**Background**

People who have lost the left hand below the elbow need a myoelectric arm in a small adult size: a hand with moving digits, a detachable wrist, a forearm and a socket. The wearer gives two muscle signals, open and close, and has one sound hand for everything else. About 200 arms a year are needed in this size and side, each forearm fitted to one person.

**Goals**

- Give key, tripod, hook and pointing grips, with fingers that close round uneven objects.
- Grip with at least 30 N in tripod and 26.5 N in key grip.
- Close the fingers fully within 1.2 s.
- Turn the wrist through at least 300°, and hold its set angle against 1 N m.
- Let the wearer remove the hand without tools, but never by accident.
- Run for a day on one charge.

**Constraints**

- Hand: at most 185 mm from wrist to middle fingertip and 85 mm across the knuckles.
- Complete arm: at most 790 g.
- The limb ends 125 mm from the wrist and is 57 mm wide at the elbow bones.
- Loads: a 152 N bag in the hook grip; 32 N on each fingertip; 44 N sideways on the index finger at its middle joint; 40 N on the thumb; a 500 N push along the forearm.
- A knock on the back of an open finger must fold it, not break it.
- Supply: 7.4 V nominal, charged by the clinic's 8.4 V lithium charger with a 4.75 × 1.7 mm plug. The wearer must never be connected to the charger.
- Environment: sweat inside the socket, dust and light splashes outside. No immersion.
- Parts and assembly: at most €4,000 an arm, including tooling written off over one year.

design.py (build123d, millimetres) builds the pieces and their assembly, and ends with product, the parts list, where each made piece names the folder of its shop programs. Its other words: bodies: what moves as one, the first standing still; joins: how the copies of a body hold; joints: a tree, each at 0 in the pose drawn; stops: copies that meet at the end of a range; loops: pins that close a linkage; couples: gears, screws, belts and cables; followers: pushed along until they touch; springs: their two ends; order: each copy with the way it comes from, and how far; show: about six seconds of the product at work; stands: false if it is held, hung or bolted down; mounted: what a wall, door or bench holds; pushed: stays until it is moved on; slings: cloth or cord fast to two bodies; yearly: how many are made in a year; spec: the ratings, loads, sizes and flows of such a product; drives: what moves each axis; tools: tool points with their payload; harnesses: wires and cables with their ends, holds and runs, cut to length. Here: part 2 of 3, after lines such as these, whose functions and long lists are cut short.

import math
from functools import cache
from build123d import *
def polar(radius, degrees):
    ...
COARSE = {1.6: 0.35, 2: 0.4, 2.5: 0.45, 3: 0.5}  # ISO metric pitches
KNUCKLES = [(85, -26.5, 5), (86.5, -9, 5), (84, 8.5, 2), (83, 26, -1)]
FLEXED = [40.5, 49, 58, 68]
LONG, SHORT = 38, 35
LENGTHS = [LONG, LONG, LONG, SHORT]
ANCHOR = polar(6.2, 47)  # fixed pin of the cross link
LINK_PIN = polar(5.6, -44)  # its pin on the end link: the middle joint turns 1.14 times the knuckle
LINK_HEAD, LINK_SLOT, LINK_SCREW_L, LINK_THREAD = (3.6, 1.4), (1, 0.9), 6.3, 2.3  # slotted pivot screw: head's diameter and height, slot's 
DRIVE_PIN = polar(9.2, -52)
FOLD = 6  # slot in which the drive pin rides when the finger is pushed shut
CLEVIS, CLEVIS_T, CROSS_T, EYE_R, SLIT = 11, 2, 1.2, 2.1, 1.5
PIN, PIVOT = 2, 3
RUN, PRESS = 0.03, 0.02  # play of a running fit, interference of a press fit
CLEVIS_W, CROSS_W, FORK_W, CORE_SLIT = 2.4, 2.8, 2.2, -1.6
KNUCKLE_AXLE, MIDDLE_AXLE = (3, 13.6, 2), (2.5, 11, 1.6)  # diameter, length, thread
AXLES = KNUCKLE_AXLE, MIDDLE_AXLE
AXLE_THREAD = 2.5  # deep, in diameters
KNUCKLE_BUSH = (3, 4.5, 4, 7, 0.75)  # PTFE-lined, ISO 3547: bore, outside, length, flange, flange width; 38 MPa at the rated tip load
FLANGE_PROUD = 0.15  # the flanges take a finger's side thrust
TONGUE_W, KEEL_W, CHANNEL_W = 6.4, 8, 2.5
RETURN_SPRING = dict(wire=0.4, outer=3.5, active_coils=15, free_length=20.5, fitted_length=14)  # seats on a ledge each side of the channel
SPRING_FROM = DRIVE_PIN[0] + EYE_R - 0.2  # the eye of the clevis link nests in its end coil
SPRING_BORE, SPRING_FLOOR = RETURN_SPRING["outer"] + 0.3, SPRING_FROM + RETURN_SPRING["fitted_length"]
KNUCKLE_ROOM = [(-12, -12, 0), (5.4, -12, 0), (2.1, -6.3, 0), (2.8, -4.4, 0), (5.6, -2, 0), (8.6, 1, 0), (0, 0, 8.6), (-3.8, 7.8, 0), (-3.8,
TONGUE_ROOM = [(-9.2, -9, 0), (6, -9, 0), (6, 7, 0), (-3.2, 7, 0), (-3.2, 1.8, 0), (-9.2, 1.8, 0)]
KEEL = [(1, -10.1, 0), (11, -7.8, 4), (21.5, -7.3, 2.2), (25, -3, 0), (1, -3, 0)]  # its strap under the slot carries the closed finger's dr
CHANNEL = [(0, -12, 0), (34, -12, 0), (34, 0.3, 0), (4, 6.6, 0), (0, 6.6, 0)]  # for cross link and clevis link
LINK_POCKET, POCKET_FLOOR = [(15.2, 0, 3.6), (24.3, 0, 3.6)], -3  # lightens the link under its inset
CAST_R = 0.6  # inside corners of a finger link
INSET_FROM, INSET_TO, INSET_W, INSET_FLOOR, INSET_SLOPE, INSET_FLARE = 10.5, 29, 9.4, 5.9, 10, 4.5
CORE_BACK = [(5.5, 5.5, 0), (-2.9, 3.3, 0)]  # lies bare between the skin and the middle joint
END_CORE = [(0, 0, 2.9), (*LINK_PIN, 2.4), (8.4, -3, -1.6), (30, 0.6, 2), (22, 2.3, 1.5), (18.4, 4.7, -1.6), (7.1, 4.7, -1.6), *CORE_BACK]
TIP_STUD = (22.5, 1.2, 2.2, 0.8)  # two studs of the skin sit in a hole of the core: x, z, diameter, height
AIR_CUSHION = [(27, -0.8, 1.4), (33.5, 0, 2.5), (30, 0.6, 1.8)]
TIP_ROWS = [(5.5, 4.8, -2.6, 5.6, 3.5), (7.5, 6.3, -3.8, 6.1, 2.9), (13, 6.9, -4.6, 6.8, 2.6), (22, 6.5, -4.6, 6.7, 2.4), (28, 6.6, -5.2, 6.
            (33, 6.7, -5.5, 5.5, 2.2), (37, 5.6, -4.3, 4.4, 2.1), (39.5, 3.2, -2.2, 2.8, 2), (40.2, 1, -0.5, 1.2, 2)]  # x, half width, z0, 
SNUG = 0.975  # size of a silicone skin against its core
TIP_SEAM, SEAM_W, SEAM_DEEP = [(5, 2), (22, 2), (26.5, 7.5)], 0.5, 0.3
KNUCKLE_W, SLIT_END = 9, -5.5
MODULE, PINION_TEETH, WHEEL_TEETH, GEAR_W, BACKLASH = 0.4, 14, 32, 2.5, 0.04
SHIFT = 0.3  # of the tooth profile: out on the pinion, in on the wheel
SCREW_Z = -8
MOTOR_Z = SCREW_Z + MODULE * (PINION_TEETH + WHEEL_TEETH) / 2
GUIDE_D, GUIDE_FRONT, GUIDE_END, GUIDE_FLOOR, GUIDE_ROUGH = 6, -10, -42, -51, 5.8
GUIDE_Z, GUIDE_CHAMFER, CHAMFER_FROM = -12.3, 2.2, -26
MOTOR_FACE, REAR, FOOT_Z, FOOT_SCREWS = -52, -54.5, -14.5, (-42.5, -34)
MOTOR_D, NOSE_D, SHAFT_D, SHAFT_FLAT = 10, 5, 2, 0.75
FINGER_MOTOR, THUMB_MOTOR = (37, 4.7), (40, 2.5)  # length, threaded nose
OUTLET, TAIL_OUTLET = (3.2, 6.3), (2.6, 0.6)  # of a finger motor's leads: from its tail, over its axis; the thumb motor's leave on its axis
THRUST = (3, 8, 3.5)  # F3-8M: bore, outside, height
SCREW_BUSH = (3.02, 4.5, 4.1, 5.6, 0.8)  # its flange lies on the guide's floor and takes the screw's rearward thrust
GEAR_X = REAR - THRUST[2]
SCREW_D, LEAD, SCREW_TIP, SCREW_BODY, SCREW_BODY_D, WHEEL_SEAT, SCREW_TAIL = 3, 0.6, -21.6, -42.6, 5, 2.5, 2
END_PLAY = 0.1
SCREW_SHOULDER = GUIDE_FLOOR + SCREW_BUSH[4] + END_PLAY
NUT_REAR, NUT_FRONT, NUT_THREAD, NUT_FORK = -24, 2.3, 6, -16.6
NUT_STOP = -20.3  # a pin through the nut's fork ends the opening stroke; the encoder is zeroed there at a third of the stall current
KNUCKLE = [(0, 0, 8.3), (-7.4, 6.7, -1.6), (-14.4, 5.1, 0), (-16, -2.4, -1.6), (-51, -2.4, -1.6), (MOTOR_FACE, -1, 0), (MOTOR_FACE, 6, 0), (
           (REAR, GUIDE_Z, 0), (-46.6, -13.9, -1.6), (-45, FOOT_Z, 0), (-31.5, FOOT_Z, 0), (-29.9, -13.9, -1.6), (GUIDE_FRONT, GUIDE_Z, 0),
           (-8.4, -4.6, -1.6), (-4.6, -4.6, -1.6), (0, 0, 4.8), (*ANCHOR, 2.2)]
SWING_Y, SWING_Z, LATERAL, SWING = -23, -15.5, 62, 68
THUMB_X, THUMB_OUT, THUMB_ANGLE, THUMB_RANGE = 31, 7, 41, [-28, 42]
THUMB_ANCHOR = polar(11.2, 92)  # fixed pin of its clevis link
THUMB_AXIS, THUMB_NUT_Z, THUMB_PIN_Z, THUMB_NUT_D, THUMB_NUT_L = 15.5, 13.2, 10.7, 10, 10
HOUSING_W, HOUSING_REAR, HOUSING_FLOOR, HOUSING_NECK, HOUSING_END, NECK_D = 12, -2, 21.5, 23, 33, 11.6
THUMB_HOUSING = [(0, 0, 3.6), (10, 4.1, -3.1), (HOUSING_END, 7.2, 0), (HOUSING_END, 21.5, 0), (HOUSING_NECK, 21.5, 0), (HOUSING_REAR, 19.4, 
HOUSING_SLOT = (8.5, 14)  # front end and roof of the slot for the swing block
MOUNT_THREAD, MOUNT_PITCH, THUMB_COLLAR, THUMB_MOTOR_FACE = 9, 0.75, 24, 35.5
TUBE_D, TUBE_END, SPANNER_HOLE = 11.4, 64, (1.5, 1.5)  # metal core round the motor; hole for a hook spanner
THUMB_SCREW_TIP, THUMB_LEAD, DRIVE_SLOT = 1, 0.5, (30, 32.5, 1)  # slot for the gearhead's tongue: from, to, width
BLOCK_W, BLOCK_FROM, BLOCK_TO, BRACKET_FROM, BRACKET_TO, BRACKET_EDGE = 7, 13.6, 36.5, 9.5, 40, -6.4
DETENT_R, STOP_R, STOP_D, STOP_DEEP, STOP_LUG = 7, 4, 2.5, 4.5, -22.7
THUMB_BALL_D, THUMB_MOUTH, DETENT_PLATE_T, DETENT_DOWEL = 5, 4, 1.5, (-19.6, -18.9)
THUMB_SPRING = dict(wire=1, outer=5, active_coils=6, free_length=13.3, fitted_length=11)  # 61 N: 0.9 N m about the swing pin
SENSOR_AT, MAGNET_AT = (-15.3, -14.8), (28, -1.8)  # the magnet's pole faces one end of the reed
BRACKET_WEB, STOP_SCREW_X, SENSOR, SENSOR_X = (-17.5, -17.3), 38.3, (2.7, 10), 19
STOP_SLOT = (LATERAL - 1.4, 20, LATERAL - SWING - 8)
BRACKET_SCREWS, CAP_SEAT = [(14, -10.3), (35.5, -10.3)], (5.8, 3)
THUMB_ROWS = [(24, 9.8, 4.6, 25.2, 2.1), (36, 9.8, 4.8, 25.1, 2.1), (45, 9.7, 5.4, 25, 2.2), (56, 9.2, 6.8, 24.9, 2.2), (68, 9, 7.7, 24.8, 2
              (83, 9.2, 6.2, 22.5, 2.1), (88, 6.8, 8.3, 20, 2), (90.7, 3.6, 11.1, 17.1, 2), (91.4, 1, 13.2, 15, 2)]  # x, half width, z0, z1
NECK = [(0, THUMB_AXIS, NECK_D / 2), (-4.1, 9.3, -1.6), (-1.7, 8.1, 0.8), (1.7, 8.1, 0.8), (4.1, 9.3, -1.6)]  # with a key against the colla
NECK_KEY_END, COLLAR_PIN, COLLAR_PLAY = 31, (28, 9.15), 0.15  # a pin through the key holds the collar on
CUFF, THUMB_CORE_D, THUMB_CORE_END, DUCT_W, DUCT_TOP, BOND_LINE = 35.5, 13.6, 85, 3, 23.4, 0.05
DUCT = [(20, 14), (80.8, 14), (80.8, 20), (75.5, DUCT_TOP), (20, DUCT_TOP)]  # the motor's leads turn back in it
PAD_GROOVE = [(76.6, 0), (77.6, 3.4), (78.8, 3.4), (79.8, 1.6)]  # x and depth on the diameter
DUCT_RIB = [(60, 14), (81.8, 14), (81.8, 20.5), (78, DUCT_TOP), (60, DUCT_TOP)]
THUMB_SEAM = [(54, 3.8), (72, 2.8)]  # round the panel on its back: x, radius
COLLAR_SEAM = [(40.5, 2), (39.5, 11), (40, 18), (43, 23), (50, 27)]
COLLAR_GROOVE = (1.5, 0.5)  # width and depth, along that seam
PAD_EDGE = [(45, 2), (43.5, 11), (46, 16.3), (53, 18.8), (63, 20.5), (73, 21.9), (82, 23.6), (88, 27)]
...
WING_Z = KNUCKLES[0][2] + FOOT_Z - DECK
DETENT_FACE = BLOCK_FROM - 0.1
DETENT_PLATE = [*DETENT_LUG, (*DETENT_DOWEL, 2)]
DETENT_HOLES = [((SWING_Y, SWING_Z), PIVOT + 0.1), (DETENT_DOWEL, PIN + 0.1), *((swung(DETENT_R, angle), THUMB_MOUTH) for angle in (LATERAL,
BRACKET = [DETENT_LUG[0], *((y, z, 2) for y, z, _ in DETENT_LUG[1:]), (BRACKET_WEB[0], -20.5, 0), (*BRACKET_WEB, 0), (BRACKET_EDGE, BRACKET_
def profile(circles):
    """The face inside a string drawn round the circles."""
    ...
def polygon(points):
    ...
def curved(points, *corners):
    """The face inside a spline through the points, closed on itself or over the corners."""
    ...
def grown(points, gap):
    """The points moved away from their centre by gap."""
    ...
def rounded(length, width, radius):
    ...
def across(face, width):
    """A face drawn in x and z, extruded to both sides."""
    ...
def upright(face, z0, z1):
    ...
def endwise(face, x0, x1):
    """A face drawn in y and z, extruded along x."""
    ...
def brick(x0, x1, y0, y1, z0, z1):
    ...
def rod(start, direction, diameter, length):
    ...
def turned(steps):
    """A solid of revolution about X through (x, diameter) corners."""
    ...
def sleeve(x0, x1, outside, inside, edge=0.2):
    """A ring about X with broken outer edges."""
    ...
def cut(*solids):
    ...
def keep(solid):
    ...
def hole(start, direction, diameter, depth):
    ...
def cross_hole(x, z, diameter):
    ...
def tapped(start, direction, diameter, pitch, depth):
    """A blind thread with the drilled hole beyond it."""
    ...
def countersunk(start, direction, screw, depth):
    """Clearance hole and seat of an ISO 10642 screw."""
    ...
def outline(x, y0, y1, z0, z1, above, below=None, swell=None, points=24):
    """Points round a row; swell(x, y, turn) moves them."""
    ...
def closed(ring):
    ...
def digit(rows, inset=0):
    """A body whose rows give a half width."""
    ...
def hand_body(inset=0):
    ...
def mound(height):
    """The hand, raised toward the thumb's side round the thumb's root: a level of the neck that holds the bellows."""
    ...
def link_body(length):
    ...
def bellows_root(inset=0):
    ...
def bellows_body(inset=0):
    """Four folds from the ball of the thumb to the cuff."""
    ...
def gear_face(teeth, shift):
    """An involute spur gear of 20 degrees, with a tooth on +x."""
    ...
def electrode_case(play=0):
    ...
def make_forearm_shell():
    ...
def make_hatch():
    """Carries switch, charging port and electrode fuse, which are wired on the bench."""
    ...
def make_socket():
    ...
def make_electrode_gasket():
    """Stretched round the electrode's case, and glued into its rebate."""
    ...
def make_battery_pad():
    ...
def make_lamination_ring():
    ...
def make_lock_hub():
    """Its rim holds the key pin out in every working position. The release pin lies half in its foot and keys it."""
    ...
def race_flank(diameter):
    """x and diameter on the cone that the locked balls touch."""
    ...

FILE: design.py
def make_coupling_ring():
    bore, (cone, mouth), (start, end, floor) = PLUG_D + PLUG_PLAY, LEAD_IN, CUP_GROOVE
    with BuildPart() as ring:
        add(turned([(COUPLING_BACK + BALL_RELIEF, bore), (COUPLING_BACK, bore + 2 * BALL_RELIEF), (COUPLING_BACK, COUPLING_D - 1.25), (COUPLING_BACK + 0.6, COUPLING_D - 0.05),
                    (start, COUPLING_D - 0.05), (start, floor), (end, floor), (end, COUPLING_D - 0.05),
                    (COUPLING_FRONT, COUPLING_D - 0.05), (COUPLING_FRONT, mouth), (COUPLING_FRONT - cone, bore),
                    race_flank(bore), race_flank(RACE_D), (RACE_BACK, RACE_D), (RACE_BACK, bore)]))
        for y, z in COUPLING_SCREWS:
            tapped((COUPLING_BACK, y, z), X, 3, 0.5, 4)
    return ring.part


def wrist_plug(mouth):
    lip, floor = PLUG_D / 2 - STAKED[1], SPIGOT_END - 0.1
    pocket = Pos(BALL_X, 0, 0) * Rot(0, -90, 0) * turned([(10, 0), (10, BALL_D + 0.1), (lip, BALL_D + 0.1), (PLUG_D / 2, mouth), (16, mouth), (16, 0)])
    with BuildPart() as plug:
        add(turned([(PLUG_END, PLUG_BORE), (PLUG_END, PLUG_D - 2 * PLUG_CHAMFER), (PLUG_END + PLUG_CHAMFER, PLUG_D), (FLANGE_BACK, PLUG_D), (FLANGE_BACK, FLANGE_D),
                    (FLANGE_FRONT, FLANGE_D), (FLANGE_FRONT, SPIGOT_D + 0.2), (floor, SPIGOT_D + 0.2), (floor, PLATE_D), (PLATE_FROM, PLATE_D), (PLATE_FROM, PLUG_BORE)]))
        hole((SNAP_BACK, 0, 0), X, SNAP_RING[0], SNAP_GROOVE)
        hole((KEY_X, 0, 0), -Y, KEY_D + KEY_PLAY, PLUG_D)
        cut(*(endwise(profile([(*polar(r, ear), EAR_W / 2) for r in (0, EAR_R)]), TRACK_FACE, 0) for ear in EARS))
        cut(*(Rot(360 * k / BALLS, 0, 0) * pocket for k in range(BALLS)))
        cut(*(Rot(360 * k / NOTCHES, 0, 0) * brick(PLUG_END, PLUG_END + NOTCH_DEEP, -NOTCH_W / 2, NOTCH_W / 2, 12, 16) for k in range(NOTCHES)))
        for y, z in FLANGE_SCREWS:
            countersunk((FLANGE_BACK, y, z), X, 2, 2)
    return plug.part


def make_wrist_plug():
    """The notched end is hardened. The mouths are staked over the balls, which stay in when the hand is taken off."""
    return wrist_plug(STAKED[0])


def make_lock_ring():
    """Its lands hold the balls out. At the end of the wrist's range its dog meets the release pin; one more click, at twice the torque, brings its flutes under them."""
    with BuildPart() as ring:
        add(turned([(LOCK_END, 0), (LOCK_END, LOCK_D), (LOCK_FRONT - LOCK_CHAMFER, LOCK_D), (LOCK_FRONT, LOCK_D - 2 * LOCK_CHAMFER), (LOCK_FRONT, 0)]))
        add(Rot(DOG_AT, 0, 0) * brick(DOG_END, LOCK_END, 0, DOG_TOP, -DOG_HALF, DOG_HALF))
        add(rod((LOCK_FRONT, *polar(LOCK_R, LUG_AT)), X, LUG_D, LUG_L))
        hole((DOG_END, 0, 0), X, LOCK_BORE, LOCK_FRONT - DOG_END)
        flute = endwise(profile([(*point, FLUTE_D / 2) for point in FLUTE]), LOCK_END, FLUTE_END)
        cut(*(Rot(360 * k / BALLS, 0, 0) * flute for k in range(BALLS)))
        for turn in LOCK_DETENTS:
            hole((TRACK_FACE, *polar(LOCK_R, turn)), -X, DETENT_BORE, DETENT_DEEP)
        hole((KEY_X, 0, 0), -Y, KEY_D + KEY_PLAY, PLUG_D)
        hole((KEY_X, -KEY_SEAT, 0), -Y, KEY_HEAD + KEY_PLAY, PLUG_D)
    return ring.part


def make_lock_plate():
    """Hardened track of the lock ring's balls, with deep seats for shut and shallow ones for open."""
    with BuildPart() as plate:
        extrude(profile(LOCK_PLATE), TRACK_T, dir=Z)
        for centre, diameter in [((0, 0), TRACK_BORE), *LOCK_SEATS]:
            hole((*centre, 0), Z, diameter, TRACK_T)
    return plate.part


def make_key_pin():
    """Ties the open ring to the hub, so that turning the hand drives it shut; only then can it pass into the plug."""
    with BuildPart() as pin:
        add(turned([(0, 0), *KEY_PIN, (KEY_L, 0)]))
    return pin.part


def make_wrist_plate():
    """Its rim centres it in the plug's flange."""
    with BuildPart() as plate:
        add(sleeve(PLATE_FROM, PLATE_TO, PLATE_D - RUN, COAX_THREAD, 0.3))
        for y, z in FLANGE_SCREWS:
            hole((PLATE_FROM, y, z), X, 2, 6)
        for y, z in CHASSIS_SCREWS:
            countersunk((PLATE_FROM, y, z), X, 3, 6)
    return plate.part


# ---------------------------------------------------------------- Palm

def make_chassis():
    seats = [knuckle[2] + FOOT_Z for knuckle in KNUCKLES]
    with BuildPart() as chassis:
        add([upright(profile(CHASSIS), seats[3] - DECK, CHASSIS_TOP), upright(profile(ROOT), CHASSIS_TOP, ROOT_TOP)])
        cut(upright(profile(GEAR_BAY), seats[1] - 0.5, 0), upright(profile(RING_BAY), seats[2] - 0.5, 0))
        cut(upright(profile(RING_STEP), seats[2] + 1.5, 0), upright(profile(LITTLE_STEP), seats[3] + 1.5, 0))
        for mount in MOUNTS:  # a channel sets each knuckle to its fan angle
            cut(mount * upright(profile(SEAT), FOOT_Z, 0))
        cut(upright(profile(UNDER_RING), -30, seats[2] - DECK), upright(profile(UNDER_ROOT), -30, seats[2] - DECK), upright(profile(UNDER_WING), -30, WING_Z))
        for mount in MOUNTS:
            for x in FOOT_SCREWS:
                countersunk(at(mount, x, 0, FOOT_Z - DECK), Z, 2, DECK)
                hole(at(mount, x, 0, FOOT_Z - DECK), -Z, 5.1, 8)
        for y, z in CHASSIS_SCREWS:
            tapped((PLATE_TO, y, z), X, 3, COARSE[3], ROOT_THREAD)
        for places, diameter in ((POSTS, 2), (BRACKET_SCREWS, 3), ([COVER_SCREW], 2.4)):
            for x, y in places:
                hole((x, y, CHASSIS_TOP), -Z, diameter, 12)
    return chassis.part


@cache
def hand_shell():
    """The wall from which back cover and palm cover are cut."""
    with BuildPart() as shell:
        add(hand_body())
        keep(ROLLED * across(profile(COVER_FRONT), 100))
        add((bellows_root() & mound(NECK_TOP)) - ((bellows_root(-BEAD) & mound(GROOVE_TO)) - mound(GROOVE_FROM) - bellows_root(LIP)))
        cut(hand_body(COVER_WALL) & brick(PLATE_TO, 89, -50, 50, -50, 50))
        cut(turned([(-9, 0), (-9, 60), (0.3, 60), (0.3, SPIGOT_D), (SPIGOT_END, SPIGOT_D), (SPIGOT_END, PLATE_D + 0.2), (PLATE_TO + 1, PLATE_D + 0.2), (PLATE_TO + 1, 0)]))
        cut(bellows_root(NECK_WALL) - hand_body(COVER_WALL + 1))
    return shell.part


def back_zone():
    return across(polygon(COVER_SPLIT), 100) + Pos(0, -35, 0) * across(polygon(NECK_SPLIT), 30)


def knuckle_zone(gap=0):
    return upright(curved([(x + gap, y) for x, y in KNUCKLE_COVER_EDGE], (95, 42), (95, -42)), COVER_SPLIT[2][1], 40)


def button_zone(gap=0):
    return upright(curved(grown(BUTTON_EDGE, gap), (BUTTON_EDGE[0][0] - gap, 0)), 12, 40)


def palm_zone(gap=0):
    return upright(curved(grown(PALM_PAD, gap)), -35, -10)


def make_back_cover():
    scoop = Pos(SCOOP_AT) * Rot(*SCOOP_LEAN, 0) * Solid.make_cone(SCOOP_R - 3, SCOOP_R + 1.5, 6, Plane.XY.offset(-4))
    with BuildPart() as cover:
        add(hand_shell())
        keep(back_zone())
        cut(knuckle_zone() - brick(40, LAP, -LAP_W / 2, LAP_W / 2, 0, 50))
        for zone in (knuckle_zone(), upright(curved(grown(PANEL, GAP)), 10, 40) + scoop, button_zone(2 * GAP)):
            cut(zone - hand_body(RECESS))
        hole((*BUTTON_AT, 12), Z, BUTTON_D - 2, 20)
        add(rod((*COVER_SCREW, CHASSIS_TOP), Z, BOSS_D, 40) & hand_body(1.5))
        hole((*COVER_SCREW, CHASSIS_TOP), Z, 3, 5)
    return cover.part


def make_palm_cover():
    floor = KNUCKLES[2][2] + FOOT_Z - DECK
    with BuildPart() as cover:
        add(hand_shell())
        cut(back_zone())
        add(rod((*COVER_SCREW, floor), -Z, 7, 10) & hand_body(0.5))
        hole((*COVER_SCREW, COVER_SCREW_Z), -Z, 4.5, 10)
        hole((*COVER_SCREW, floor), -Z, 2.4, 3)
        hole((*COVER_SCREW, floor), Z, 9, 3)
        cut(palm_zone(GAP) - hand_body(RECESS))
        plan = profile([(x, y, r + 0.3) for x, y, r in CHASSIS])  # room for the chassis and the thumb bracket
        cut(upright(plan, WING_Z - 0.3, 0), brick(BRACKET_FROM, BRACKET_TO + 0.3, SWING_Y, BRACKET[-1][0] + 0.3, BRACKET_WEB[1] - 0.1, 0))
        cut(upright(plan, KNUCKLES[3][2] + FOOT_Z - DECK - 0.1, 0) & upright(profile(LITTLE_STEP), -30, 0))
    return cover.part


def make_knuckle_cover():
    with BuildPart() as cover:
        add(hand_body(-0.2))
        keep(ROLLED * across(profile(COVER_FRONT), 100))
        keep(knuckle_zone(GAP))
        keep(upright(curved(KNUCKLE_COVER_FRONT, (40, 42), (40, -42)), -10, 40))
        cut(hand_body(COVER_WALL - 0.3))
        fillet(cover.faces().sort_by(SortBy.AREA)[-1].edges().sort_by(SortBy.LENGTH)[-2:], EDGE_R)
        cut(hand_body(RECESS - 0.05) & brick(40, LAP + GAP, -LAP_W / 2 - GAP, LAP_W / 2 + GAP, 0, 50))
    return cover.part


def make_dorsal_panel():
    with BuildPart() as panel:
        add(upright(curved(PANEL), 10, 40))
        keep(hand_body(-0.3))
        cut(hand_body(RECESS - 0.05))
        fillet(panel.edges().sort_by(SortBy.LENGTH)[-2:].sort_by(Axis.Z)[-1], EDGE_R)
    return panel.part


def make_button():
    with BuildPart() as button:
        add(button_zone())
        keep(hand_body(-0.1))
        with BuildPart(mode=Mode.PRIVATE) as rim:
            add(rod((*BUTTON_AT, 20), Z, BUTTON_D, 10))
            hole((*BUTTON_AT, 20), Z, BUTTON_D - 2, 10)
            keep(hand_body(-0.6))
        add(rim.part)
        cut(hand_body(RECESS - 0.05))
        add(Solid.make_cone(STEM_D / 2, STEM_D / 2 + 0.5, STEM_TOP - SWITCH_TOP, Plane((*BUTTON_AT, SWITCH_TOP))))
    return button.part


def make_palm_pad():
    with BuildPart() as pad:
        add(palm_zone())
        keep(hand_body(-PAD_PROUD))
        cut(hand_body(RECESS - 0.05))
    return pad.part


def make_control_board():
    with BuildPart() as board:
        extrude(polygon(BOARD), BOARD_T)
        for x, y in POSTS:
            hole((x, y, 0), Z, 2.2, BOARD_T)
    return board.part


# ---------------------------------------------------------------- Fingers

def make_knuckle():
    _, outside, _, flange, flange_w = KNUCKLE_BUSH
    with BuildPart() as knuckle:
        add(across(profile(KNUCKLE), KNUCKLE_W))
        cross_hole(0, 0, outside - PRESS)
        for side in (1, -1):
            hole((0, side * KNUCKLE_W / 2, 0), -Y * side, flange + 0.1, flange_w - FLANGE_PROUD)
        cross_hole(*ANCHOR, PIN - PRESS)
        hole((NUT_STOP, 0, FOOT_Z), Z, PIN - PRESS, -FOOT_Z)
        cut(brick(SLIT_END, 10, -SLIT / 2, SLIT / 2, -10, 10))
        hole((GUIDE_END, 0, SCREW_Z), X, GUIDE_D, GUIDE_FRONT - GUIDE_END)
        hole((GUIDE_FLOOR, 0, SCREW_Z), X, GUIDE_ROUGH, GUIDE_END - GUIDE_FLOOR)
        hole((REAR, 0, SCREW_Z), X, SCREW_BUSH[1] - PRESS, GUIDE_FLOOR - REAR)
        extrude(Plane.YZ.offset(REAR) * profile([(0, MOTOR_Z, NOSE_D / 2 + 0.02), (0, 10, NOSE_D / 2 + 0.02)]), MOTOR_FACE - REAR, dir=X, mode=Mode.SUBTRACT)
        for x in FOOT_SCREWS:
            hole((x, 0, FOOT_Z), Z, 2, SCREW_Z - FOOT_Z)
        for y in (KNUCKLE_W / 2 + 0.5, -KNUCKLE_W / 2 - 0.5):  # chamfers let the palm come close
            reach = GUIDE_CHAMFER + 1
            flank = polygon([(CHAMFER_FROM, y - reach, GUIDE_Z - 0.5), (CHAMFER_FROM, y + reach, GUIDE_Z - 0.5), (CHAMFER_FROM, y, GUIDE_Z - 0.5 + reach)])
            cut(Solid.extrude(flank, X * 20), Solid.make_cone(reach, 0, reach, Plane((CHAMFER_FROM, y, GUIDE_Z - 0.5))))
    return knuckle.part


def inset_face(gap=0):
    edge = rounded(INSET_TO - INSET_FROM + 2 * gap, INSET_W + 2 * gap, 3.4 + gap)
    return Pos((INSET_FROM + INSET_TO) / 2, 0, INSET_FLOOR) * Rot(0, INSET_SLOPE, 0) * edge


def link_rooms(length):
    """The fork for the knuckle, the fork for the end link and the dish of the inset."""
    dish = Solid.make_loft([inset_face(0.3).outer_wire(), (Pos(0, 0, 4) * inset_face(INSET_FLARE)).outer_wire()])
    knuckle, tongue = across(profile(KNUCKLE_ROOM), KNUCKLE_W + 0.6), Pos(length, 0, 0) * across(profile(TONGUE_ROOM), TONGUE_W + 0.4)
    return knuckle, tongue, dish


def link_outside(length):
    x, z = DRIVE_PIN
    with BuildPart() as link:
        add(link_body(length))
        cut(*(brick(3, 14, y, y + 6, -12, -5.4) for y in (KEEL_W / 2, -KEEL_W / 2 - 6)))
        add(across(profile(KEEL), KEEL_W))
        cut(across(profile([(x + 0.1, z, PIN / 2 + 0.1), (x + FOLD, z, PIN / 2 + 0.1)]), 20))
    return link.part


def link_casting(length):
    *forks, dish = link_rooms(length)
    with BuildPart() as link:
        add(link_outside(length))
        cut(*(fork.fillet(CAST_R, fork.edges().filter_by(Axis.Y, reverse=True)) for fork in forks))
        cut(dish.fillet(CAST_R, dish.faces().filter_by(GeomType.PLANE).sort_by(Axis.Z)[0].edges()))
    return link.part


def first_link(length):
    with BuildPart() as link:
        add(link_casting(length))
        cut(across(profile(CHANNEL), CHANNEL_W))
        cut(upright(profile(LINK_POCKET), POCKET_FLOOR, 12))
        hole((0, 0, DRIVE_PIN[1]), X, SPRING_BORE, SPRING_FLOOR)
        for station, (diameter, span, screw) in zip((0, length), AXLES):
            cross_hole(station, 0, diameter)
            for side in (1, -1):
                hole((station, side * span / 2, 0), Y * side, 2 * screw + 0.3, 3)
    return link.part


def make_finger_link():
    return first_link(LONG)


def make_little_finger_link():
    return first_link(SHORT)


def make_finger_inset():
    with BuildPart() as inset:
        extrude(inset_face(), 6, dir=Z)
        keep(Pos(0, 0, 0.2) * link_body(LONG))
    return inset.part


def make_fingertip_core():
    with BuildPart() as core:
        add(across(profile(END_CORE), TONGUE_W))
        cross_hole(0, 0, MIDDLE_AXLE[0])
        cross_hole(*LINK_PIN, PIN)
        hole((LINK_PIN[0], -TONGUE_W / 2, LINK_PIN[1]), Y, LINK_HEAD[0] + 0.1, LINK_HEAD[1])
        cross_hole(*TIP_STUD[:3])
        cut(brick(-5, 10, -SLIT / 2, SLIT / 2, -8, CORE_SLIT))
        seam = across(polygon([(x, z + side * SEAM_DEEP) for side in (1, -1) for x, z, _ in CORE_BACK[::side]]), SEAM_W)
        cut(*(Pos(0, side * (TIP_SEAM[0][1] + SEAM_W / 2), 0) * seam for side in (1, -1)))  # the skin's seams run on to the joint
    return core.part


def make_link_screw():
    """The cross link runs on its plain shank."""
    (head, high), (slot, deep) = LINK_HEAD, LINK_SLOT
    with BuildPart() as screw:
        add(turned([(0, 0), (0, head), (high, head), (high, PIN), (LINK_SCREW_L - 0.25, PIN), (LINK_SCREW_L, PIN - 0.5), (LINK_SCREW_L, 0)]))
        cut(across(profile([(x, 0, slot / 2) for x in (-1, deep - slot / 2)]), 2 * head))
    return screw.part


def fingertip_outside():
    """The skin, with the two seams that run along its back and down its sides."""
    with BuildPart() as seams:
        for side in (1, -1):
            edge = [(x, side * y) for x, y in TIP_SEAM]
            add(upright(polygon(edge + [(x - SEAM_W / 2, y + side * SEAM_W) for x, y in edge[::-1]]), 0, 9))
        cut(digit([(4, *TIP_ROWS[0][1:])] + TIP_ROWS[1:6], SEAM_DEEP))
    with BuildPart() as skin:
        add(digit(TIP_ROWS))
        cut(seams.part)
        cross_hole(*LINK_PIN, 6.4)
    return skin.part


def fingertip_room():
    with BuildPart() as room:
        add(across(profile([(x, z, r and r - 0.04) for x, z, r in END_CORE]), TONGUE_W * SNUG))
        add(across(profile(AIR_CUSHION), TONGUE_W * SNUG))
        x, z, diameter, height = TIP_STUD
        for side in (1, -1):
            hole((x, side * TONGUE_W / 2, z), -Y * side, diameter, height)
    return room.part


def make_fingertip():
    with BuildPart() as skin:
        add(fingertip_outside())
        cut(fingertip_room())
    return skin.part


def link_outline(length, waist):
    """Two eyes on a bar, blended in by radii as large as theirs."""
    v = waist / 2 + EYE_R
    u = math.sqrt(4 * EYE_R**2 - v**2) + 0.1
    return [(0, 0, EYE_R), (u, -v, -EYE_R), (length - u, -v, -EYE_R), (length, 0, EYE_R), (length - u, v, -EYE_R), (u, v, -EYE_R)]

def flat_link(length, thickness, waist, bore):
    with BuildPart() as link:
        extrude(profile(link_outline(length, waist)), thickness, dir=Z)
        with Locations((0, 0, thickness), (length, 0, thickness)):
            Hole(bore / 2)
    return link.part


def make_cross_link():
    return flat_link(cross_length(LONG), CROSS_T, CROSS_W, PIN + RUN)


def make_little_cross_link():
    return flat_link(cross_length(SHORT), CROSS_T, CROSS_W, PIN + RUN)


def make_clevis_link():
    """Ties each finger's nut to its digit, and the thumb's to the swing block."""
    return flat_link(CLEVIS, CLEVIS_T, CLEVIS_W, PIN - PRESS)


def axle(diameter, length, thread):
    with BuildPart() as tube:
        add(sleeve(-length / 2, length / 2, diameter - RUN, thread - COARSE[thread], 0.1))
        for side in (1, -1):
            hole((side * length / 2, 0, 0), -X * side, thread, AXLE_THREAD * thread)
    return tube.part


def make_knuckle_axle():
    return axle(*KNUCKLE_AXLE)


def make_middle_axle():
    return axle(*MIDDLE_AXLE)


def flanged_bush(bore, outside, length, flange, flange_w):
    with BuildPart() as bush:
        add(turned([(0, bore), (0, flange), (flange_w, flange), (flange_w, outside), (length - 0.3, outside), (length, outside - 0.4), (length, bore)]))
    return bush.part


def make_screw_bush():
    return flanged_bush(*SCREW_BUSH)


def make_lead_screw():
    seat, journal, end = WHEEL_SEAT + PRESS, SCREW_D - RUN, GEAR_X - GEAR_W
    with BuildPart() as screw:
        add(turned([(SCREW_TIP, 0), (SCREW_TIP, SCREW_D - 0.6), (SCREW_TIP - 0.3, SCREW_D), (SCREW_BODY, SCREW_D), (SCREW_BODY, SCREW_BODY_D),
                    (SCREW_SHOULDER, SCREW_BODY_D), (SCREW_SHOULDER, journal), (GEAR_X, journal), (GEAR_X, seat), (end + 0.8, seat),
                    (end + 0.8, 1.5), (end - 0.1, 1.5), (end - 0.1, 2),
                    (end - SCREW_TAIL + 0.2, 2), (end - SCREW_TAIL, 1.6), (end - SCREW_TAIL, 0)]))
    return screw.part


def make_lead_nut():
    with BuildPart() as nut:
        add(sleeve(NUT_REAR, NUT_FRONT, GUIDE_D - 0.06, SCREW_D, 0.3))
        hole((NUT_REAR + NUT_THREAD, 0, 0), X, SCREW_D + 0.1, 20)
        cut(upright(profile([(NUT_FORK, 0, FORK_W / 2), (5, 0, FORK_W / 2)]), -5, 5))
        cross_hole(0, 0, PIN + RUN)
    return nut.part


def gear(teeth, shift, bore, flat):
    with BuildPart() as wheel:
        extrude(gear_face(teeth, shift), GEAR_W, dir=Z)
        cut(rod((0, 0, 0), Z, bore, GEAR_W) & brick(-bore, flat, -bore, bore, 0, GEAR_W))
    return wheel.part


def make_pinion():
    return gear(PINION_TEETH, SHIFT, SHAFT_D + RUN, SHAFT_FLAT + RUN / 2)


def make_gear_wheel():
    return gear(WHEEL_TEETH, -SHIFT, WHEEL_SEAT, WHEEL_SEAT)


# ---------------------------------------------------------------- Thumb

def make_thumb_bracket():
    opposed, gap = LATERAL - SWING, (DETENT_FACE - DETENT_PLATE_T, BLOCK_TO + 0.1)
    with BuildPart() as bracket:
        extrude(Plane.YZ.offset(BRACKET_FROM) * profile(BRACKET), BRACKET_TO - BRACKET_FROM, dir=X)
        cut(brick(*gap, -40, BRACKET_WEB[0], -30, 0), brick(*gap, -40, 0, -30, BRACKET_WEB[1]))
        cut(brick(BLOCK_TO, BRACKET_TO, -40, 0, -30, STOP_LUG))
        hole((BRACKET_FROM, SWING_Y, SWING_Z), X, PIVOT - PRESS, BRACKET_TO - BRACKET_FROM)
        hole((BRACKET_FROM, *DETENT_DOWEL), X, PIN - PRESS, 4)
        with BuildSketch(Plane.YZ.offset(BLOCK_TO)):  # the stop pin's slot runs on past the opposed place, where a screw ends it
            SlotArc(Edge.make_three_point_arc(*(swung(STOP_R, angle) for angle in STOP_SLOT)), STOP_D + 0.2)
        extrude(amount=5, mode=Mode.SUBTRACT)
        hole((STOP_SCREW_X, *swung(STOP_R, opposed)), Y, 2, 6)
        hole((BRACKET_FROM, *SENSOR_AT), X, SENSOR[0] + 0.1, SENSOR_X + SENSOR[1] - BRACKET_FROM)
        for x, y in BRACKET_SCREWS:
            hole((x, y, BRACKET_WEB[1]), Z, 3.2, 8)
            hole((x, y, BRACKET_WEB[1]), Z, *CAP_SEAT)
    return bracket.part


def make_detent_plate():
    """Hardened track of the thumb's ball, with a seat for each position."""
    with BuildPart() as plate:
        extrude(profile(DETENT_PLATE), DETENT_PLATE_T, dir=Z)
        for centre, diameter in DETENT_HOLES:
            hole((*centre, 0), Z, diameter, DETENT_PLATE_T)
    return plate.part


def make_swing_block():
    with BuildPart() as block:
        add(across(profile(SWING_BLOCK), BLOCK_W))
        hole((BLOCK_FROM, 0, 0), X, PIVOT + RUN, BLOCK_TO - BLOCK_FROM)
        cross_hole(THUMB_X, -THUMB_OUT, PIVOT + RUN)
        cross_hole(*BLOCK_ANCHOR, PIN + RUN)
        cut(brick(15, 40, -FORK_W / 2, FORK_W / 2, -25, BLOCK_FORK))
        hole((DETENT_FACE, 0, -DETENT_R), X, THUMB_BALL_D + 0.1, THUMB_DETENT_DEEP)
        hole((BLOCK_TO, 0, -STOP_R), -X, STOP_D - PRESS, STOP_DEEP)
        hole((BLOCK_TO, 0, -STOP_R), -X, STOP_D - 0.2, STOP_DEEP + 0.6)
        hole((MAGNET_AT[0], BLOCK_W / 2, MAGNET_AT[1]), -Y, 3.1, 1)
    return block.part


def make_thumb_housing():
    front, roof = HOUSING_SLOT
    half = BLOCK_W / 2 + 0.1
    with BuildPart() as housing:
        add(across(profile(THUMB_HOUSING), HOUSING_W))
        cut(brick(HOUSING_NECK, 40, -10, 10, 0, 30))
        add(rod((HOUSING_NECK, 0, THUMB_AXIS), X, NECK_D, HOUSING_END - HOUSING_NECK))
        add(endwise(profile(NECK), HOUSING_NECK, NECK_KEY_END))
        cross_hole(*COLLAR_PIN, PIN - PRESS)
        hole((HOUSING_FLOOR - 0.6, 0, THUMB_NUT_Z), -X, THUMB_NUT_D, 30)
        hole((HOUSING_FLOOR, 0, THUMB_NUT_Z), -X, THUMB_NUT_D - 0.2, 1)
        cut(upright(profile([(-10, 0, half), (front - 1, 0, half)]), -5, roof))
        cross_hole(0, 0, PIVOT - PRESS)
        hole((HOUSING_FLOOR, 0, THUMB_AXIS), X, SCREW_D + 0.2, 3)
        hole((HOUSING_NECK, 0, THUMB_AXIS), X, MOUNT_THREAD - MOUNT_PITCH, 12)
        hole((THUMB_COLLAR + THRUST[2] - 1, 0, THUMB_AXIS), X, MOUNT_THREAD, 12)
    return housing.part


def make_thumb_lead_screw():
    slot_from, end, slot = DRIVE_SLOT
    with BuildPart() as screw:
        add(turned([(THUMB_SCREW_TIP, 0), (THUMB_SCREW_TIP, SCREW_D - 0.6), (THUMB_SCREW_TIP + 0.3, SCREW_D), (HOUSING_NECK + END_PLAY, SCREW_D), (HOUSING_NECK + END_PLAY, SCREW_BODY_D),
                    (THUMB_COLLAR, SCREW_BODY_D), (THUMB_COLLAR, SCREW_D - RUN), (end, SCREW_D - RUN), (end, 0)]))
        cut(brick(slot_from, end, -3, 3, -slot / 2, slot / 2))
    return screw.part


def make_thumb_nut():
    """The thread lies off the nut's axis, so the bore keeps it from turning."""
    pin = THUMB_PIN_Z - THUMB_NUT_Z
    with BuildPart() as nut:
        add(sleeve(-THUMB_NUT_L / 2, THUMB_NUT_L / 2, THUMB_NUT_D - 0.06, 0, 0.3))
        hole((-10, 0, THUMB_AXIS - THUMB_NUT_Z), X, SCREW_D, 20)
        cut(brick(-10, 10, -FORK_W / 2, FORK_W / 2, -6, pin + EYE_R + 0.3))
        cross_hole(0, pin, PIN + RUN)
    return nut.part


def make_motor_mount():
    """The thumb's metal core: it carries the gearmotor, keeps the grip's load off it, and backs the thrust bearing."""
    start = THUMB_COLLAR + THRUST[2]
    with BuildPart() as mount:
        add(turned([(start, SCREW_D), (start, MOUNT_THREAD - 1), (start + 0.5, MOUNT_THREAD), (HOUSING_END - 1.3, MOUNT_THREAD), (HOUSING_END - 1.3, MOUNT_THREAD - 1),
                    (HOUSING_END, MOUNT_THREAD - 1), (HOUSING_END, TUBE_D), (TUBE_END, TUBE_D), (TUBE_END, SCREW_D)]))
        hole((THUMB_MOTOR_FACE, 0, 0), X, MOTOR_D + 0.2, TUBE_END)
        tapped((THUMB_MOTOR_FACE, 0, 0), -X, NOSE_D, 0.5, THUMB_MOTOR[1] + 1)
        hole(((HOUSING_END + THUMB_MOTOR_FACE) / 2, 0, -TUBE_D / 2), Z, *SPANNER_HOLE)
    return mount.part


def wire_duct():
    return across(polygon(DUCT), DUCT_W)


def collar_zone(gap=0):
    return across(curved([(x + gap, z) for x, z in COLLAR_SEAM], (20, 27), (20, 2)), 30)


def pad_zone():
    return across(curved(PAD_EDGE, (95, 27), (95, 2)), 30)


def thumb_core(diameter=THUMB_CORE_D):
    """Sleeve round the motor, on which the pad is bonded all over. A rib round the leads and a groove locate it."""
    sleeve = turned([(CUFF + 0.5, 0), (CUFF + 0.5, diameter), *((x, diameter - under) for x, under in PAD_GROOVE), (THUMB_CORE_END, 5), (THUMB_CORE_END, 0)])
    return Pos(0, 0, THUMB_AXIS) * sleeve + across(polygon(DUCT_RIB), DUCT_W + 2)


def cuff_prism(under, x0, x1):
    """The thumb's section at the cuff, made smaller all round."""
    _, half, low, high, full = THUMB_ROWS[1]
    return Solid.extrude(Face(closed(outline(x0, under - half, half - under, low + under, high - under, full))), X * (x1 - x0))


def cuff_groove(play=0):
    return cuff_prism(-1, CUFF - CUFF_LIP + play, CUFF + play) - cuff_prism(CUFF_SEAT + LIP, THUMB_COLLAR, CUFF + 1)


def make_thumb_collar():
    with BuildPart() as collar:
        add(digit(THUMB_ROWS))
        keep(collar_zone())
        cut(brick(20, CUFF, -15, 15, 0, 30))
        add(cuff_prism(CUFF_SEAT, THUMB_COLLAR, CUFF) - cuff_groove())
        hole((20, 0, THUMB_AXIS), X, NECK_D + 2 * COLLAR_PLAY, 30)
        cut(endwise(profile([(y, z, r + COLLAR_PLAY) for y, z, r in NECK]), 20, NECK_KEY_END + COLLAR_PLAY))
        hole((CUFF + 0.3, 0, THUMB_AXIS), X, THUMB_CORE_D + 0.2, 20)
        cut(wire_duct(), brick(20, CUFF, -DUCT_W / 2, DUCT_W / 2, THUMB_AXIS, 30))
        cross_hole(*COLLAR_PIN, PIN + 0.1)
    return collar.part


def make_thumb_shell():
    with BuildPart() as seam:
        add(upright(profile([(x, 0, r + SEAM_W) for x, r in THUMB_SEAM]), THUMB_AXIS, 30))
        cut(upright(profile([(x, 0, r) for x, r in THUMB_SEAM]), THUMB_AXIS, 30), digit(THUMB_ROWS, SEAM_DEEP))
    with BuildPart() as shell:
        add(digit(THUMB_ROWS))
        cut(seam.part, collar_zone(COLLAR_GROOVE[0]) - digit(THUMB_ROWS, COLLAR_GROOVE[1]))
        cut(collar_zone(0.3), pad_zone())
        add(thumb_core())
        hole((THUMB_MOTOR_FACE, 0, THUMB_AXIS), X, TUBE_D + 0.3, TUBE_END - THUMB_MOTOR_FACE + 0.5)
        hole((THUMB_MOTOR_FACE, 0, THUMB_AXIS), X, MOTOR_D + 1, THUMB_MOTOR[0] + 0.5)
        cut(wire_duct())
    return shell.part


def make_thumb_pad():
    with BuildPart() as pad:
        add(digit(THUMB_ROWS))
        keep(pad_zone())
        cut(thumb_core(THUMB_CORE_D + 2 * BOND_LINE))
    return pad.part


@cache
def bellows_outside():
    with BuildPart() as skin:
        add(bellows_body())
        add(bellows_root(-BEAD) & mound(BEAD_TOP))
    return skin.part


def bellows_room():
    """The inside, with the seat of the neck's rim and the two lips."""
    with BuildPart() as room:
        add(bellows_body(BELLOWS_WALL))
        add(bellows_root(-BOND_LINE) & mound(NECK_TOP + BOND_LINE))
        cut(mound(GROOVE_TO - BOND_LINE) - bellows_root(LIP + LIP_GRIP))
        cut(THUMB * (cuff_groove(0.1) - wire_duct()))
    return room.part


def make_bellows():
    with BuildPart() as bellows:
        add(bellows_outside())
        cut(mound(GROOVE_FROM + 0.05))
        cut(bellows_room())
    return bellows.part


# ---------------------------------------------------------------- Bought parts

def make_screw(size, length, head):
    """ISO 10642 countersunk, ISO 7045 pan, ISO 4762 cap or ISO 4026 set screw."""
    wide, high = {"countersunk": (2.24, 0), "pan": (2, 0.8), "cap": (1.83, 1), "set": (1, 0)}[head]
    with BuildPart() as screw:
        Cylinder(size / 2, length, align=(Align.CENTER, Align.CENTER, Align.MAX))
        chamfer(screw.edges().sort_by(Axis.Z)[0], 0.12 * size)
        if head == "countersunk":
            add(Solid.make_cone(wide * size / 2, size / 2, 0.62 * size, Plane((0, 0, 0), z_dir=-Z)))
        if high:
            add(rod((0, 0, 0), Z, wide * size, high * size))
            fillet(screw.edges().sort_by(Axis.Z)[-1], size * (0.1 if head == "cap" else 0.45))
        with BuildSketch(Plane.XY.offset(high * size)):
            RegularPolygon(size * (0.25 if head == "set" else 0.31), 6, major_radius=False)
        extrude(amount=-0.4 * size, mode=Mode.SUBTRACT)
    return screw.part


def make_socket_screw():
    """ISO 7380 button head, M4 x 5."""
    with BuildPart() as screw:
        with BuildSketch(Plane.XZ):
            with BuildLine():
                Polyline((1.55, 2.2), (0, 2.2), (0, -5), (1.6, -5), (2, -4.6), (2, 0), (3.8, 0), (3.8, 0.3))
                RadiusArc((1.55, 2.2), (3.8, 0.3), 5)
            make_face()
        revolve()
        with BuildSketch(Plane.XY.offset(2.2)):
            RegularPolygon(1.25, 6, major_radius=False)
        extrude(amount=-1.3, mode=Mode.SUBTRACT)
    return screw.part


def make_sleeve_nut():
    bore, barrel, length, flange, flange_w = SLEEVE_NUT
    with BuildPart() as nut:
        add([rod((0, 0, 0), -Z, barrel, length), rod((0, 0, -length), Z, flange, flange_w)])
        fillet(nut.edges().sort_by(Axis.Z)[0], flange_w / 2)
        hole((0, 0, 0), -Z, bore, length)
        cut(brick(-flange, flange, -0.4, 0.4, -length, 0.5 - length))
    return nut.part


def make_pin(diameter, length):
    with BuildPart() as pin:
        add(rod((0, 0, 0), Z, diameter, length))
        chamfer(pin.edges().filter_by(GeomType.CIRCLE), 0.1 * min(diameter, length))
    return pin.part


def make_tube(outside, inside, length, start=0):
    with BuildPart() as tube:
        add(rod((0, 0, start), Z, outside, length))
        hole((0, 0, start), Z, inside, length)
    return tube.part


def coil(spring):
    return make_tube(spring["outer"], spring["outer"] - 2 * spring["wire"], spring["fitted_length"])


def make_return_spring():
    return coil(RETURN_SPRING)


def make_detent_spring():
    return coil(DETENT_SPRING)


def make_thumb_detent_spring():
    return coil(THUMB_SPRING)


def make_nut(thread, flats, height):
    with BuildPart() as nut:
        with BuildSketch():
            RegularPolygon(flats / 2, 6, major_radius=False)
            Circle(thread / 2, mode=Mode.SUBTRACT)
        extrude(amount=height)
    return nut.part


def make_post():
    with BuildPart() as post:
        with BuildSketch():
            RegularPolygon(1.75, 6, major_radius=False)
        extrude(amount=POST_L)
        add(rod((0, 0, 0), -Z, 2, 4))
        hole((0, 0, POST_L), -Z, 2, 5)
    return post.part


def make_ball(diameter):
    with BuildPart() as ball:
        Sphere(diameter / 2)
    return ball.part


def make_gearmotor(length, nose, side_outlet=True):
    """Planetary head, coreless motor and encoder in one can; the face lies at x = 0."""
    with BuildPart() as motor:
        add(sleeve(0, length, MOTOR_D, 0, 0.4))
        add(rod((0, 0, 0), -X, NOSE_D, nose))
        hole((4, 0, 0), -X, SHAFT_D + 0.06, 10)
        add(brick(length - OUTLET[0], length - 1.2, -1.3, 1.3, 0, OUTLET[1] + 1.1) if side_outlet else rod((length, 0, 0), X, *TAIL_OUTLET))
    return motor.part


def make_finger_motor_shaft():
    with BuildPart() as shaft:
        add(sleeve(GEAR_X - GEAR_W - MOTOR_FACE - 0.3, 4, SHAFT_D, 0))
        cut(brick(-12, GEAR_X - MOTOR_FACE, -2, 2, SHAFT_FLAT, 2))
    return shaft.part


def make_thumb_motor_shaft():
    slot_from, slot_to, slot = (DRIVE_SLOT[0] - THUMB_MOTOR_FACE, DRIVE_SLOT[1] - THUMB_MOTOR_FACE, DRIVE_SLOT[2] - 0.04)
    with BuildPart() as shaft:
        add(sleeve(slot_from + 0.3, 4, SHAFT_D, 0))
        cut(*(brick(slot_from, slot_to + 0.3, -2, 2, z, z + 1) for z in (slot / 2, -slot / 2 - 1)))
    return shaft.part


def make_coaxial_plug():
    with BuildPart() as plug:
        add(turned([(COAX_BACK, 0), (COAX_BACK, COAX_D), (RING_FLOOR, COAX_D), (RING_FLOOR, COAX_THREAD), (COUPLING_BACK, COAX_THREAD), (COUPLING_BACK, 5), (-6.5, 5), (-6, 4), (-6, 0)]))
    return plug.part


def make_coaxial_socket():
    """Its sprung contacts bridge 0.25 of play all round the plug's pin."""
    with BuildPart() as socket:
        add(turned([(-14, 5.5), (-15, 7), (-15, 11), (PLATE_FROM, 11), (PLATE_FROM, COAX_THREAD), (PLATE_TO, COAX_THREAD), (PLATE_TO, 0), (-5, 0), (-5, 5.5)]))
    return socket.part


def make_electrode():
    length, width, thick = ELECTRODE
    with BuildPart() as electrode:
        add(electrode_case())
        add([brick(x - 2, x + 2, -6, 6, 0, 1) for x in (-9, 0, 9)])  # skin contacts
        add(rod((-length / 2 - 3, 0, LEG_Z), X, LEG_D, length + 6))  # rubber legs, as squeezed in their seats
    return electrode.part


def make_battery():
    with BuildPart() as battery:
        extrude(Plane.YZ * rounded(*BATTERY[1:], 2), BATTERY[0], dir=X)
    return battery.part


def make_power_switch():
    length, width, deep = SWITCH_BODY
    with BuildPart() as switch:
        add(upright(rounded(length, width, 0.2), -deep, 0))
        add(upright(rounded(21, 15, 1), 0, 2))
        add(across(polygon([(-7, 2), (7, 2), (7, 4.6), (0, 2.8), (-7, 2.5)]), 10))
        add([brick(x - 0.55, x + 0.55, -2, 2, -6, -SWITCH_PANEL[2]) for x in (length / 2, -length / 2)])  # snap barbs
        add([brick(x - 0.4, x + 0.4, y - 1.8, y + 1.8, -SWITCH_LUGS, -deep) for x, y in SWITCH_PINS])
    return switch.part


def make_charging_port():
    """Takes the 4.75 x 1.7 plug of EIAJ RC-5320A class 3, and none of a 12 or 19 V adapter."""
    with BuildPart() as jack:
        add([rod((0, 0, 0), Z, 10, 2), rod((0, 0, 0), -Z, JACK_NUT[0], 8), rod((0, 0, 0), -Z, 6.5, JACK_L)])
        hole((0, 0, 2), -Z, 4.9, 9.5)
        add(rod((0, 0, 1), -Z, 1.65, 9))
    return jack.part


def make_fuse():
    with BuildPart() as fuse:
        extrude(rounded(*FUSE[:2], 0.5), -FUSE[2])
    return fuse.part


# ---------------------------------------------------------------- Places in the product

FOREARM = HAND * ARM
SWUNG = HAND * BLOCK
THUMB_AT = HAND * THUMB
DRIVES = [HAND * mount for mount in MOUNTS]
MIDDLES = [middle_angle(length, flexed) for length, flexed in zip(LENGTHS, FLEXED)]
FIRSTS = [drive * Rot(0, flexed, 0) for drive, flexed in zip(DRIVES, FLEXED)]
FORKS = [first * Pos(length, 0, 0) for first, length in zip(FIRSTS, LENGTHS)]
ENDS = [fork * Rot(0, middle, 0) for fork, middle in zip(FORKS, MIDDLES)]
CROSSES = [drive * spanning(ANCHOR, link_pin(*pose), CROSS_T) for drive, *pose in zip(DRIVES, LENGTHS, FLEXED, MIDDLES)]


def nut_station(flexed):
    x, z = bent(DRIVE_PIN, flexed)
    return x - math.sqrt(CLEVIS**2 - (z - SCREW_Z) ** 2)


def thumb_nut_station(closed):
    x, z = bent(THUMB_ANCHOR, -closed)
    return x + math.sqrt(CLEVIS**2 - (z - THUMB_PIN_Z) ** 2)


NUTS = [drive * Pos(nut_station(flexed), 0, SCREW_Z) for drive, flexed in zip(DRIVES, FLEXED)]
CLEVISES = [drive * spanning((nut_station(flexed), SCREW_Z), bent(DRIVE_PIN, flexed), CLEVIS_T) for drive, flexed in zip(DRIVES, FLEXED)]
CLEVISES.append(THUMB_AT * spanning((thumb_nut_station(0), THUMB_PIN_Z), THUMB_ANCHOR, CLEVIS_T))
THUMB_LINE = THUMB_AT * Pos(0, 0, THUMB_AXIS)
THRUSTS = [drive * facing((REAR, 0, SCREW_Z), -X) for drive in DRIVES] + [THUMB_LINE * facing((THUMB_COLLAR + THRUST[2], 0, 0), -X)]
DETENTS = [HAND * facing((PLUG_END - DETENT_SEAT, y, z), -X) for y, z in WRIST_DETENTS]
THUMB_DETENT = SWUNG * facing((DETENT_FACE + THUMB_SEAT, 0, -DETENT_R), X)
LOCK_BALLS = [HAND * facing((TRACK_FACE - DETENT_SEAT, *polar(LOCK_R, turn)), -X) for turn in LOCK_DETENTS]
SPRUNG_BALLS = [(place, "forearm") for place in DETENTS] + [(place, "wrist lock") for place in LOCK_BALLS]
KEY_AT = HAND * Pos(KEY_X, -LOCK_BORE / 2, 0) * Rot(0, 0, -90)
ELECTRODES = [FOREARM * site(ELECTRODE_X, *place) for place in ELECTRODE_SITES]
SWITCH_AT, JACK_AT, FUSE_AT = (FOREARM * BAY * PANEL_AT * Pos(p) for p in ((0, SWITCH_Y, 0), (0, JACK_Y, 0), (FUSE_X, JACK_Y, -SWITCH_PANEL[2])))
SHELL_SCREWS = [FOREARM * site(SOCKET_SCREW_X, *place) for place in SOCKET_SCREW_SITES] + [FOREARM * seat for seat in HATCH_SEATS]
STOP_Y, STOP_Z = swung(STOP_R, LATERAL - SWING)


def both_sides(frames, span):
    """Two places on each frame's y axis, span apart, that look away from each other."""
    return [frame * facing(Y * side * span / 2, Y * side) for frame in frames for side in (-1, 1)]


def pinned(frame, x, z, length):
    return frame * facing((x, -length / 2, z), Y)


if __name__ == "__main__":
    knuckle, finger_link, inset, core, fingertip = make_knuckle(), make_finger_link(), make_finger_inset(), make_fingertip_core(), make_fingertip()
    cross_link, clevis, knuckle_axle, middle_axle = make_cross_link(), make_clevis_link(), make_knuckle_axle(), make_middle_axle()
    lead_screw, lead_nut, pinion, wheel = make_lead_screw(), make_lead_nut(), make_pinion(), make_gear_wheel()
    motor, shaft, motor_nut, wheel_nut = make_gearmotor(*FINGER_MOTOR), make_finger_motor_shaft(), make_nut(NOSE_D, 7, 1.8), make_nut(2, 4, 1.6)
    knuckle_bush, screw_bush = flanged_bush(*KNUCKLE_BUSH), make_screw_bush()
    thrust_seat, thrust_washer = make_tube(THRUST[1], THRUST[0] + 0.2, THRUST[2] - 1), make_tube(THRUST[1] - 0.2, THRUST[0], 1, THRUST[2] - 1)
    return_spring, detent_spring, ball, post, electrode, battery_pad = make_return_spring(), make_detent_spring(), make_ball(BALL_D), make_post(), make_electrode(), make_battery_pad()
    pan_screw, small_screw, link_screw = make_screw(2, 4, "pan"), make_screw(1.6, 3, "pan"), make_link_screw()
    flat_screw, chassis_screw = make_screw(2, 5, "countersunk"), make_screw(3, 10, "countersunk")
    coupling_screw, socket_screw, insert = make_screw(3, 12, "cap"), make_socket_screw(), make_tube(4, 3, 3, -3)
    hatch_screw, gasket, sleeve_nut = make_screw(3, 6, "countersunk"), make_electrode_gasket(), make_sleeve_nut()
    nut_pin, long_pin, bracket_screw = make_pin(PIN, 5), make_pin(PIN, 8), make_screw(3, 6, "cap")

    assembly = Compound(children=[
        FOREARM * make_forearm_shell(),  # Forearm shell-1
        FOREARM * make_socket(),  # Socket-1
        *[place * socket_screw for place in SHELL_SCREWS[:2]],  # Socket screw
        *[place * sleeve_nut for place in SHELL_SCREWS[:2]],  # Socket nut
        *[place * electrode for place in ELECTRODES],  # Electrode
        *[place * Pos(0, 0, GASKET_Z) * gasket for place in ELECTRODES],  # Electrode gasket
        FOREARM * Pos(BATTERY_X, 0, 0) * make_battery(),  # Battery-1
        *[FOREARM * Rot(turn, 0, 0) * Pos(BATTERY_X + 2 + BATTERY_PAD[0] / 2, 0, BATTERY[1] / 2) * battery_pad for turn in (90, -90)],  # Battery pad
        SWITCH_AT * make_power_switch(),  # Power switch-1
        JACK_AT * make_charging_port(),  # Charging port-1
        JACK_AT * Pos(0, 0, -SWITCH_PANEL[2] - JACK_NUT[2]) * make_nut(*JACK_NUT),  # Port nut-1
        FUSE_AT * make_fuse(),  # Electrode fuse-1
        FOREARM * make_hatch(),  # Hatch-1
        *[place * hatch_screw for place in SHELL_SCREWS[2:]],  # Hatch screw
        *[place * Pos(0, 0, -SHELL_WALL - 0.4) * insert for place in SHELL_SCREWS[2:]],  # Hatch insert
        HAND * make_lamination_ring(),  # Lamination ring-1
        HAND * make_coupling_ring(),  # Coupling ring-1
        *[HAND * facing((RING_BACK, y, z), -X) * coupling_screw for y, z in COUPLING_SCREWS],  # Coupling screw
        HAND * make_lock_hub(),  # Lock hub-1
        HAND * make_coaxial_plug(),  # Coaxial plug-1
        HAND * facing((COUPLING_BACK - RELEASE_DEEP, *RELEASE_AT), X) * make_pin(*RELEASE_PIN),  # Release pin-1
        *[place * ball for place in DETENTS + LOCK_BALLS],  # Detent ball
        *[place * Pos(0, 0, BALL_D / 2) * detent_spring for place in DETENTS + LOCK_BALLS],  # Detent spring
        HAND * make_wrist_plug(),  # Wrist plug-1
        *[HAND * Pos(BALL_X, *polar((PLUG_BORE + BALL_D) / 2, 360 * k / BALLS)) * ball for k in range(BALLS)],  # Wrist ball
        HAND * make_lock_ring(),  # Lock ring-1
        HAND * Plane.YZ.offset(TRACK_FACE).location * make_lock_plate(),  # Lock plate-1
        KEY_AT * make_key_pin(),  # Key pin-1
        HAND * facing((LOCK_END, 0, 0), -X) * make_tube(*SNAP_RING),  # Snap ring-1
        HAND * make_wrist_plate(),  # Wrist plate-1
        HAND * make_coaxial_socket(),  # Coaxial socket-1
        *[HAND * facing((FLANGE_BACK, y, z), -X) * flat_screw for y, z in FLANGE_SCREWS],  # Flange screw
        HAND * make_chassis(),  # Chassis-1
        *[HAND * facing((PLATE_FROM, y, z), -X) * chassis_screw for y, z in CHASSIS_SCREWS],  # Chassis screw
        *[HAND * Pos(x, y, CHASSIS_TOP) * post for x, y in POSTS],  # Board post
        HAND * Pos(0, 0, BOARD_Z) * make_control_board(),  # Control board-1
        *[HAND * Pos(x, y, BOARD_Z + BOARD_T) * pan_screw for x, y in POSTS],  # Board screw
        HAND * make_back_cover(),  # Back cover-1
        HAND * make_knuckle_cover(),  # Knuckle cover-1
        HAND * make_dorsal_panel(),  # Dorsal panel-1
        HAND * make_button(),  # Button-1
        HAND * make_palm_cover(),  # Palm cover-1
        HAND * make_palm_pad(),  # Palm pad-1
        HAND * facing((*COVER_SCREW, CHASSIS_TOP), -Z) * make_tube(3, 2, 4, -4),  # Cover insert-1
        HAND * facing((*COVER_SCREW, COVER_SCREW_Z), -Z) * make_screw(2, 12, "pan"),  # Cover screw-1
        *[drive * knuckle for drive in DRIVES],  # Knuckle
        *[drive * facing((x, 0, FOOT_Z - DECK), -Z) * flat_screw for drive in DRIVES for x in FOOT_SCREWS],  # Foot screw
        *[drive * Pos(MOTOR_FACE, 0, MOTOR_Z) * motor for drive in DRIVES],  # Finger motor
        *[drive * Pos(MOTOR_FACE, 0, MOTOR_Z) * shaft for drive in DRIVES],  # Finger motor shaft
        *[drive * Pos(REAR, 0, MOTOR_Z) * Rot(0, -90, 0) * motor_nut for drive in DRIVES],  # Motor nut
        *[drive * Pos(GEAR_X, 0, MOTOR_Z) * Rot(0, -90, 0) * pinion for drive in DRIVES],  # Pinion
        *[drive * Pos(GEAR_X, 0, SCREW_Z) * Rot(0, -90, 180 / WHEEL_TEETH) * wheel for drive in DRIVES],  # Gear wheel
        *[drive * Pos(GEAR_X - GEAR_W, 0, SCREW_Z) * Rot(0, -90, 0) * wheel_nut for drive in DRIVES],  # Wheel nut
        *[drive * Pos(0, 0, SCREW_Z) * lead_screw for drive in DRIVES],  # Lead screw
        *[drive * Pos(GUIDE_FLOOR + SCREW_BUSH[4], 0, SCREW_Z) * Rot(0, 0, 180) * screw_bush for drive in DRIVES],  # Screw bush
        *[place * thrust_seat for place in THRUSTS],  # Thrust bearing seat
        *[place * thrust_washer for place in THRUSTS],  # Thrust bearing washer
        *[place * lead_nut for place in NUTS],  # Lead nut

        *[drive * Pos(NUT_STOP, 0, GUIDE_Z + 0.2) * long_pin for drive in DRIVES],  # Nut stop
        *[place * clevis for place in CLEVISES],  # Clevis link
        *[place * Pos(0, 0, (CLEVIS_T - 5) / 2) * nut_pin for place in CLEVISES],  # Nut pin
        *[place * Pos(CLEVIS, 0, (CLEVIS_T - KEEL_W) / 2) * long_pin for place in CLEVISES[:4]],  # Drive pin
        *[drive * Pos(0, side * (KNUCKLE_W / 2 + FLANGE_PROUD), 0) * Rot(0, 0, -90 * side) * knuckle_bush for drive in DRIVES for side in (-1, 1)],  # Knuckle bush
        *[pinned(drive, *ANCHOR, 8) * long_pin for drive in DRIVES],  # Anchor pin
        *[place * cross_link for place in CROSSES[:3]],  # Cross link
        CROSSES[3] * make_little_cross_link(),  # Little cross link-1
        *[first * finger_link for first in FIRSTS[:3]],  # Finger link
        FIRSTS[3] * make_little_finger_link(),  # Little finger link-1
        *[first * inset for first in FIRSTS],  # Finger inset
        *[first * facing((SPRING_FROM, 0, DRIVE_PIN[1]), X) * return_spring for first in FIRSTS],  # Return spring
        *[first * Rot(0, 0, 90) * knuckle_axle for first in FIRSTS],  # Knuckle axle
        *[place * pan_screw for place in both_sides(FIRSTS, KNUCKLE_AXLE[1])],  # Knuckle screw
        *[fork * Rot(0, 0, 90) * middle_axle for fork in FORKS],  # Middle axle
        *[place * small_screw for place in both_sides(FORKS, MIDDLE_AXLE[1])],  # Middle screw
        *[end * core for end in ENDS],  # Fingertip core
        *[end * fingertip for end in ENDS],  # Fingertip
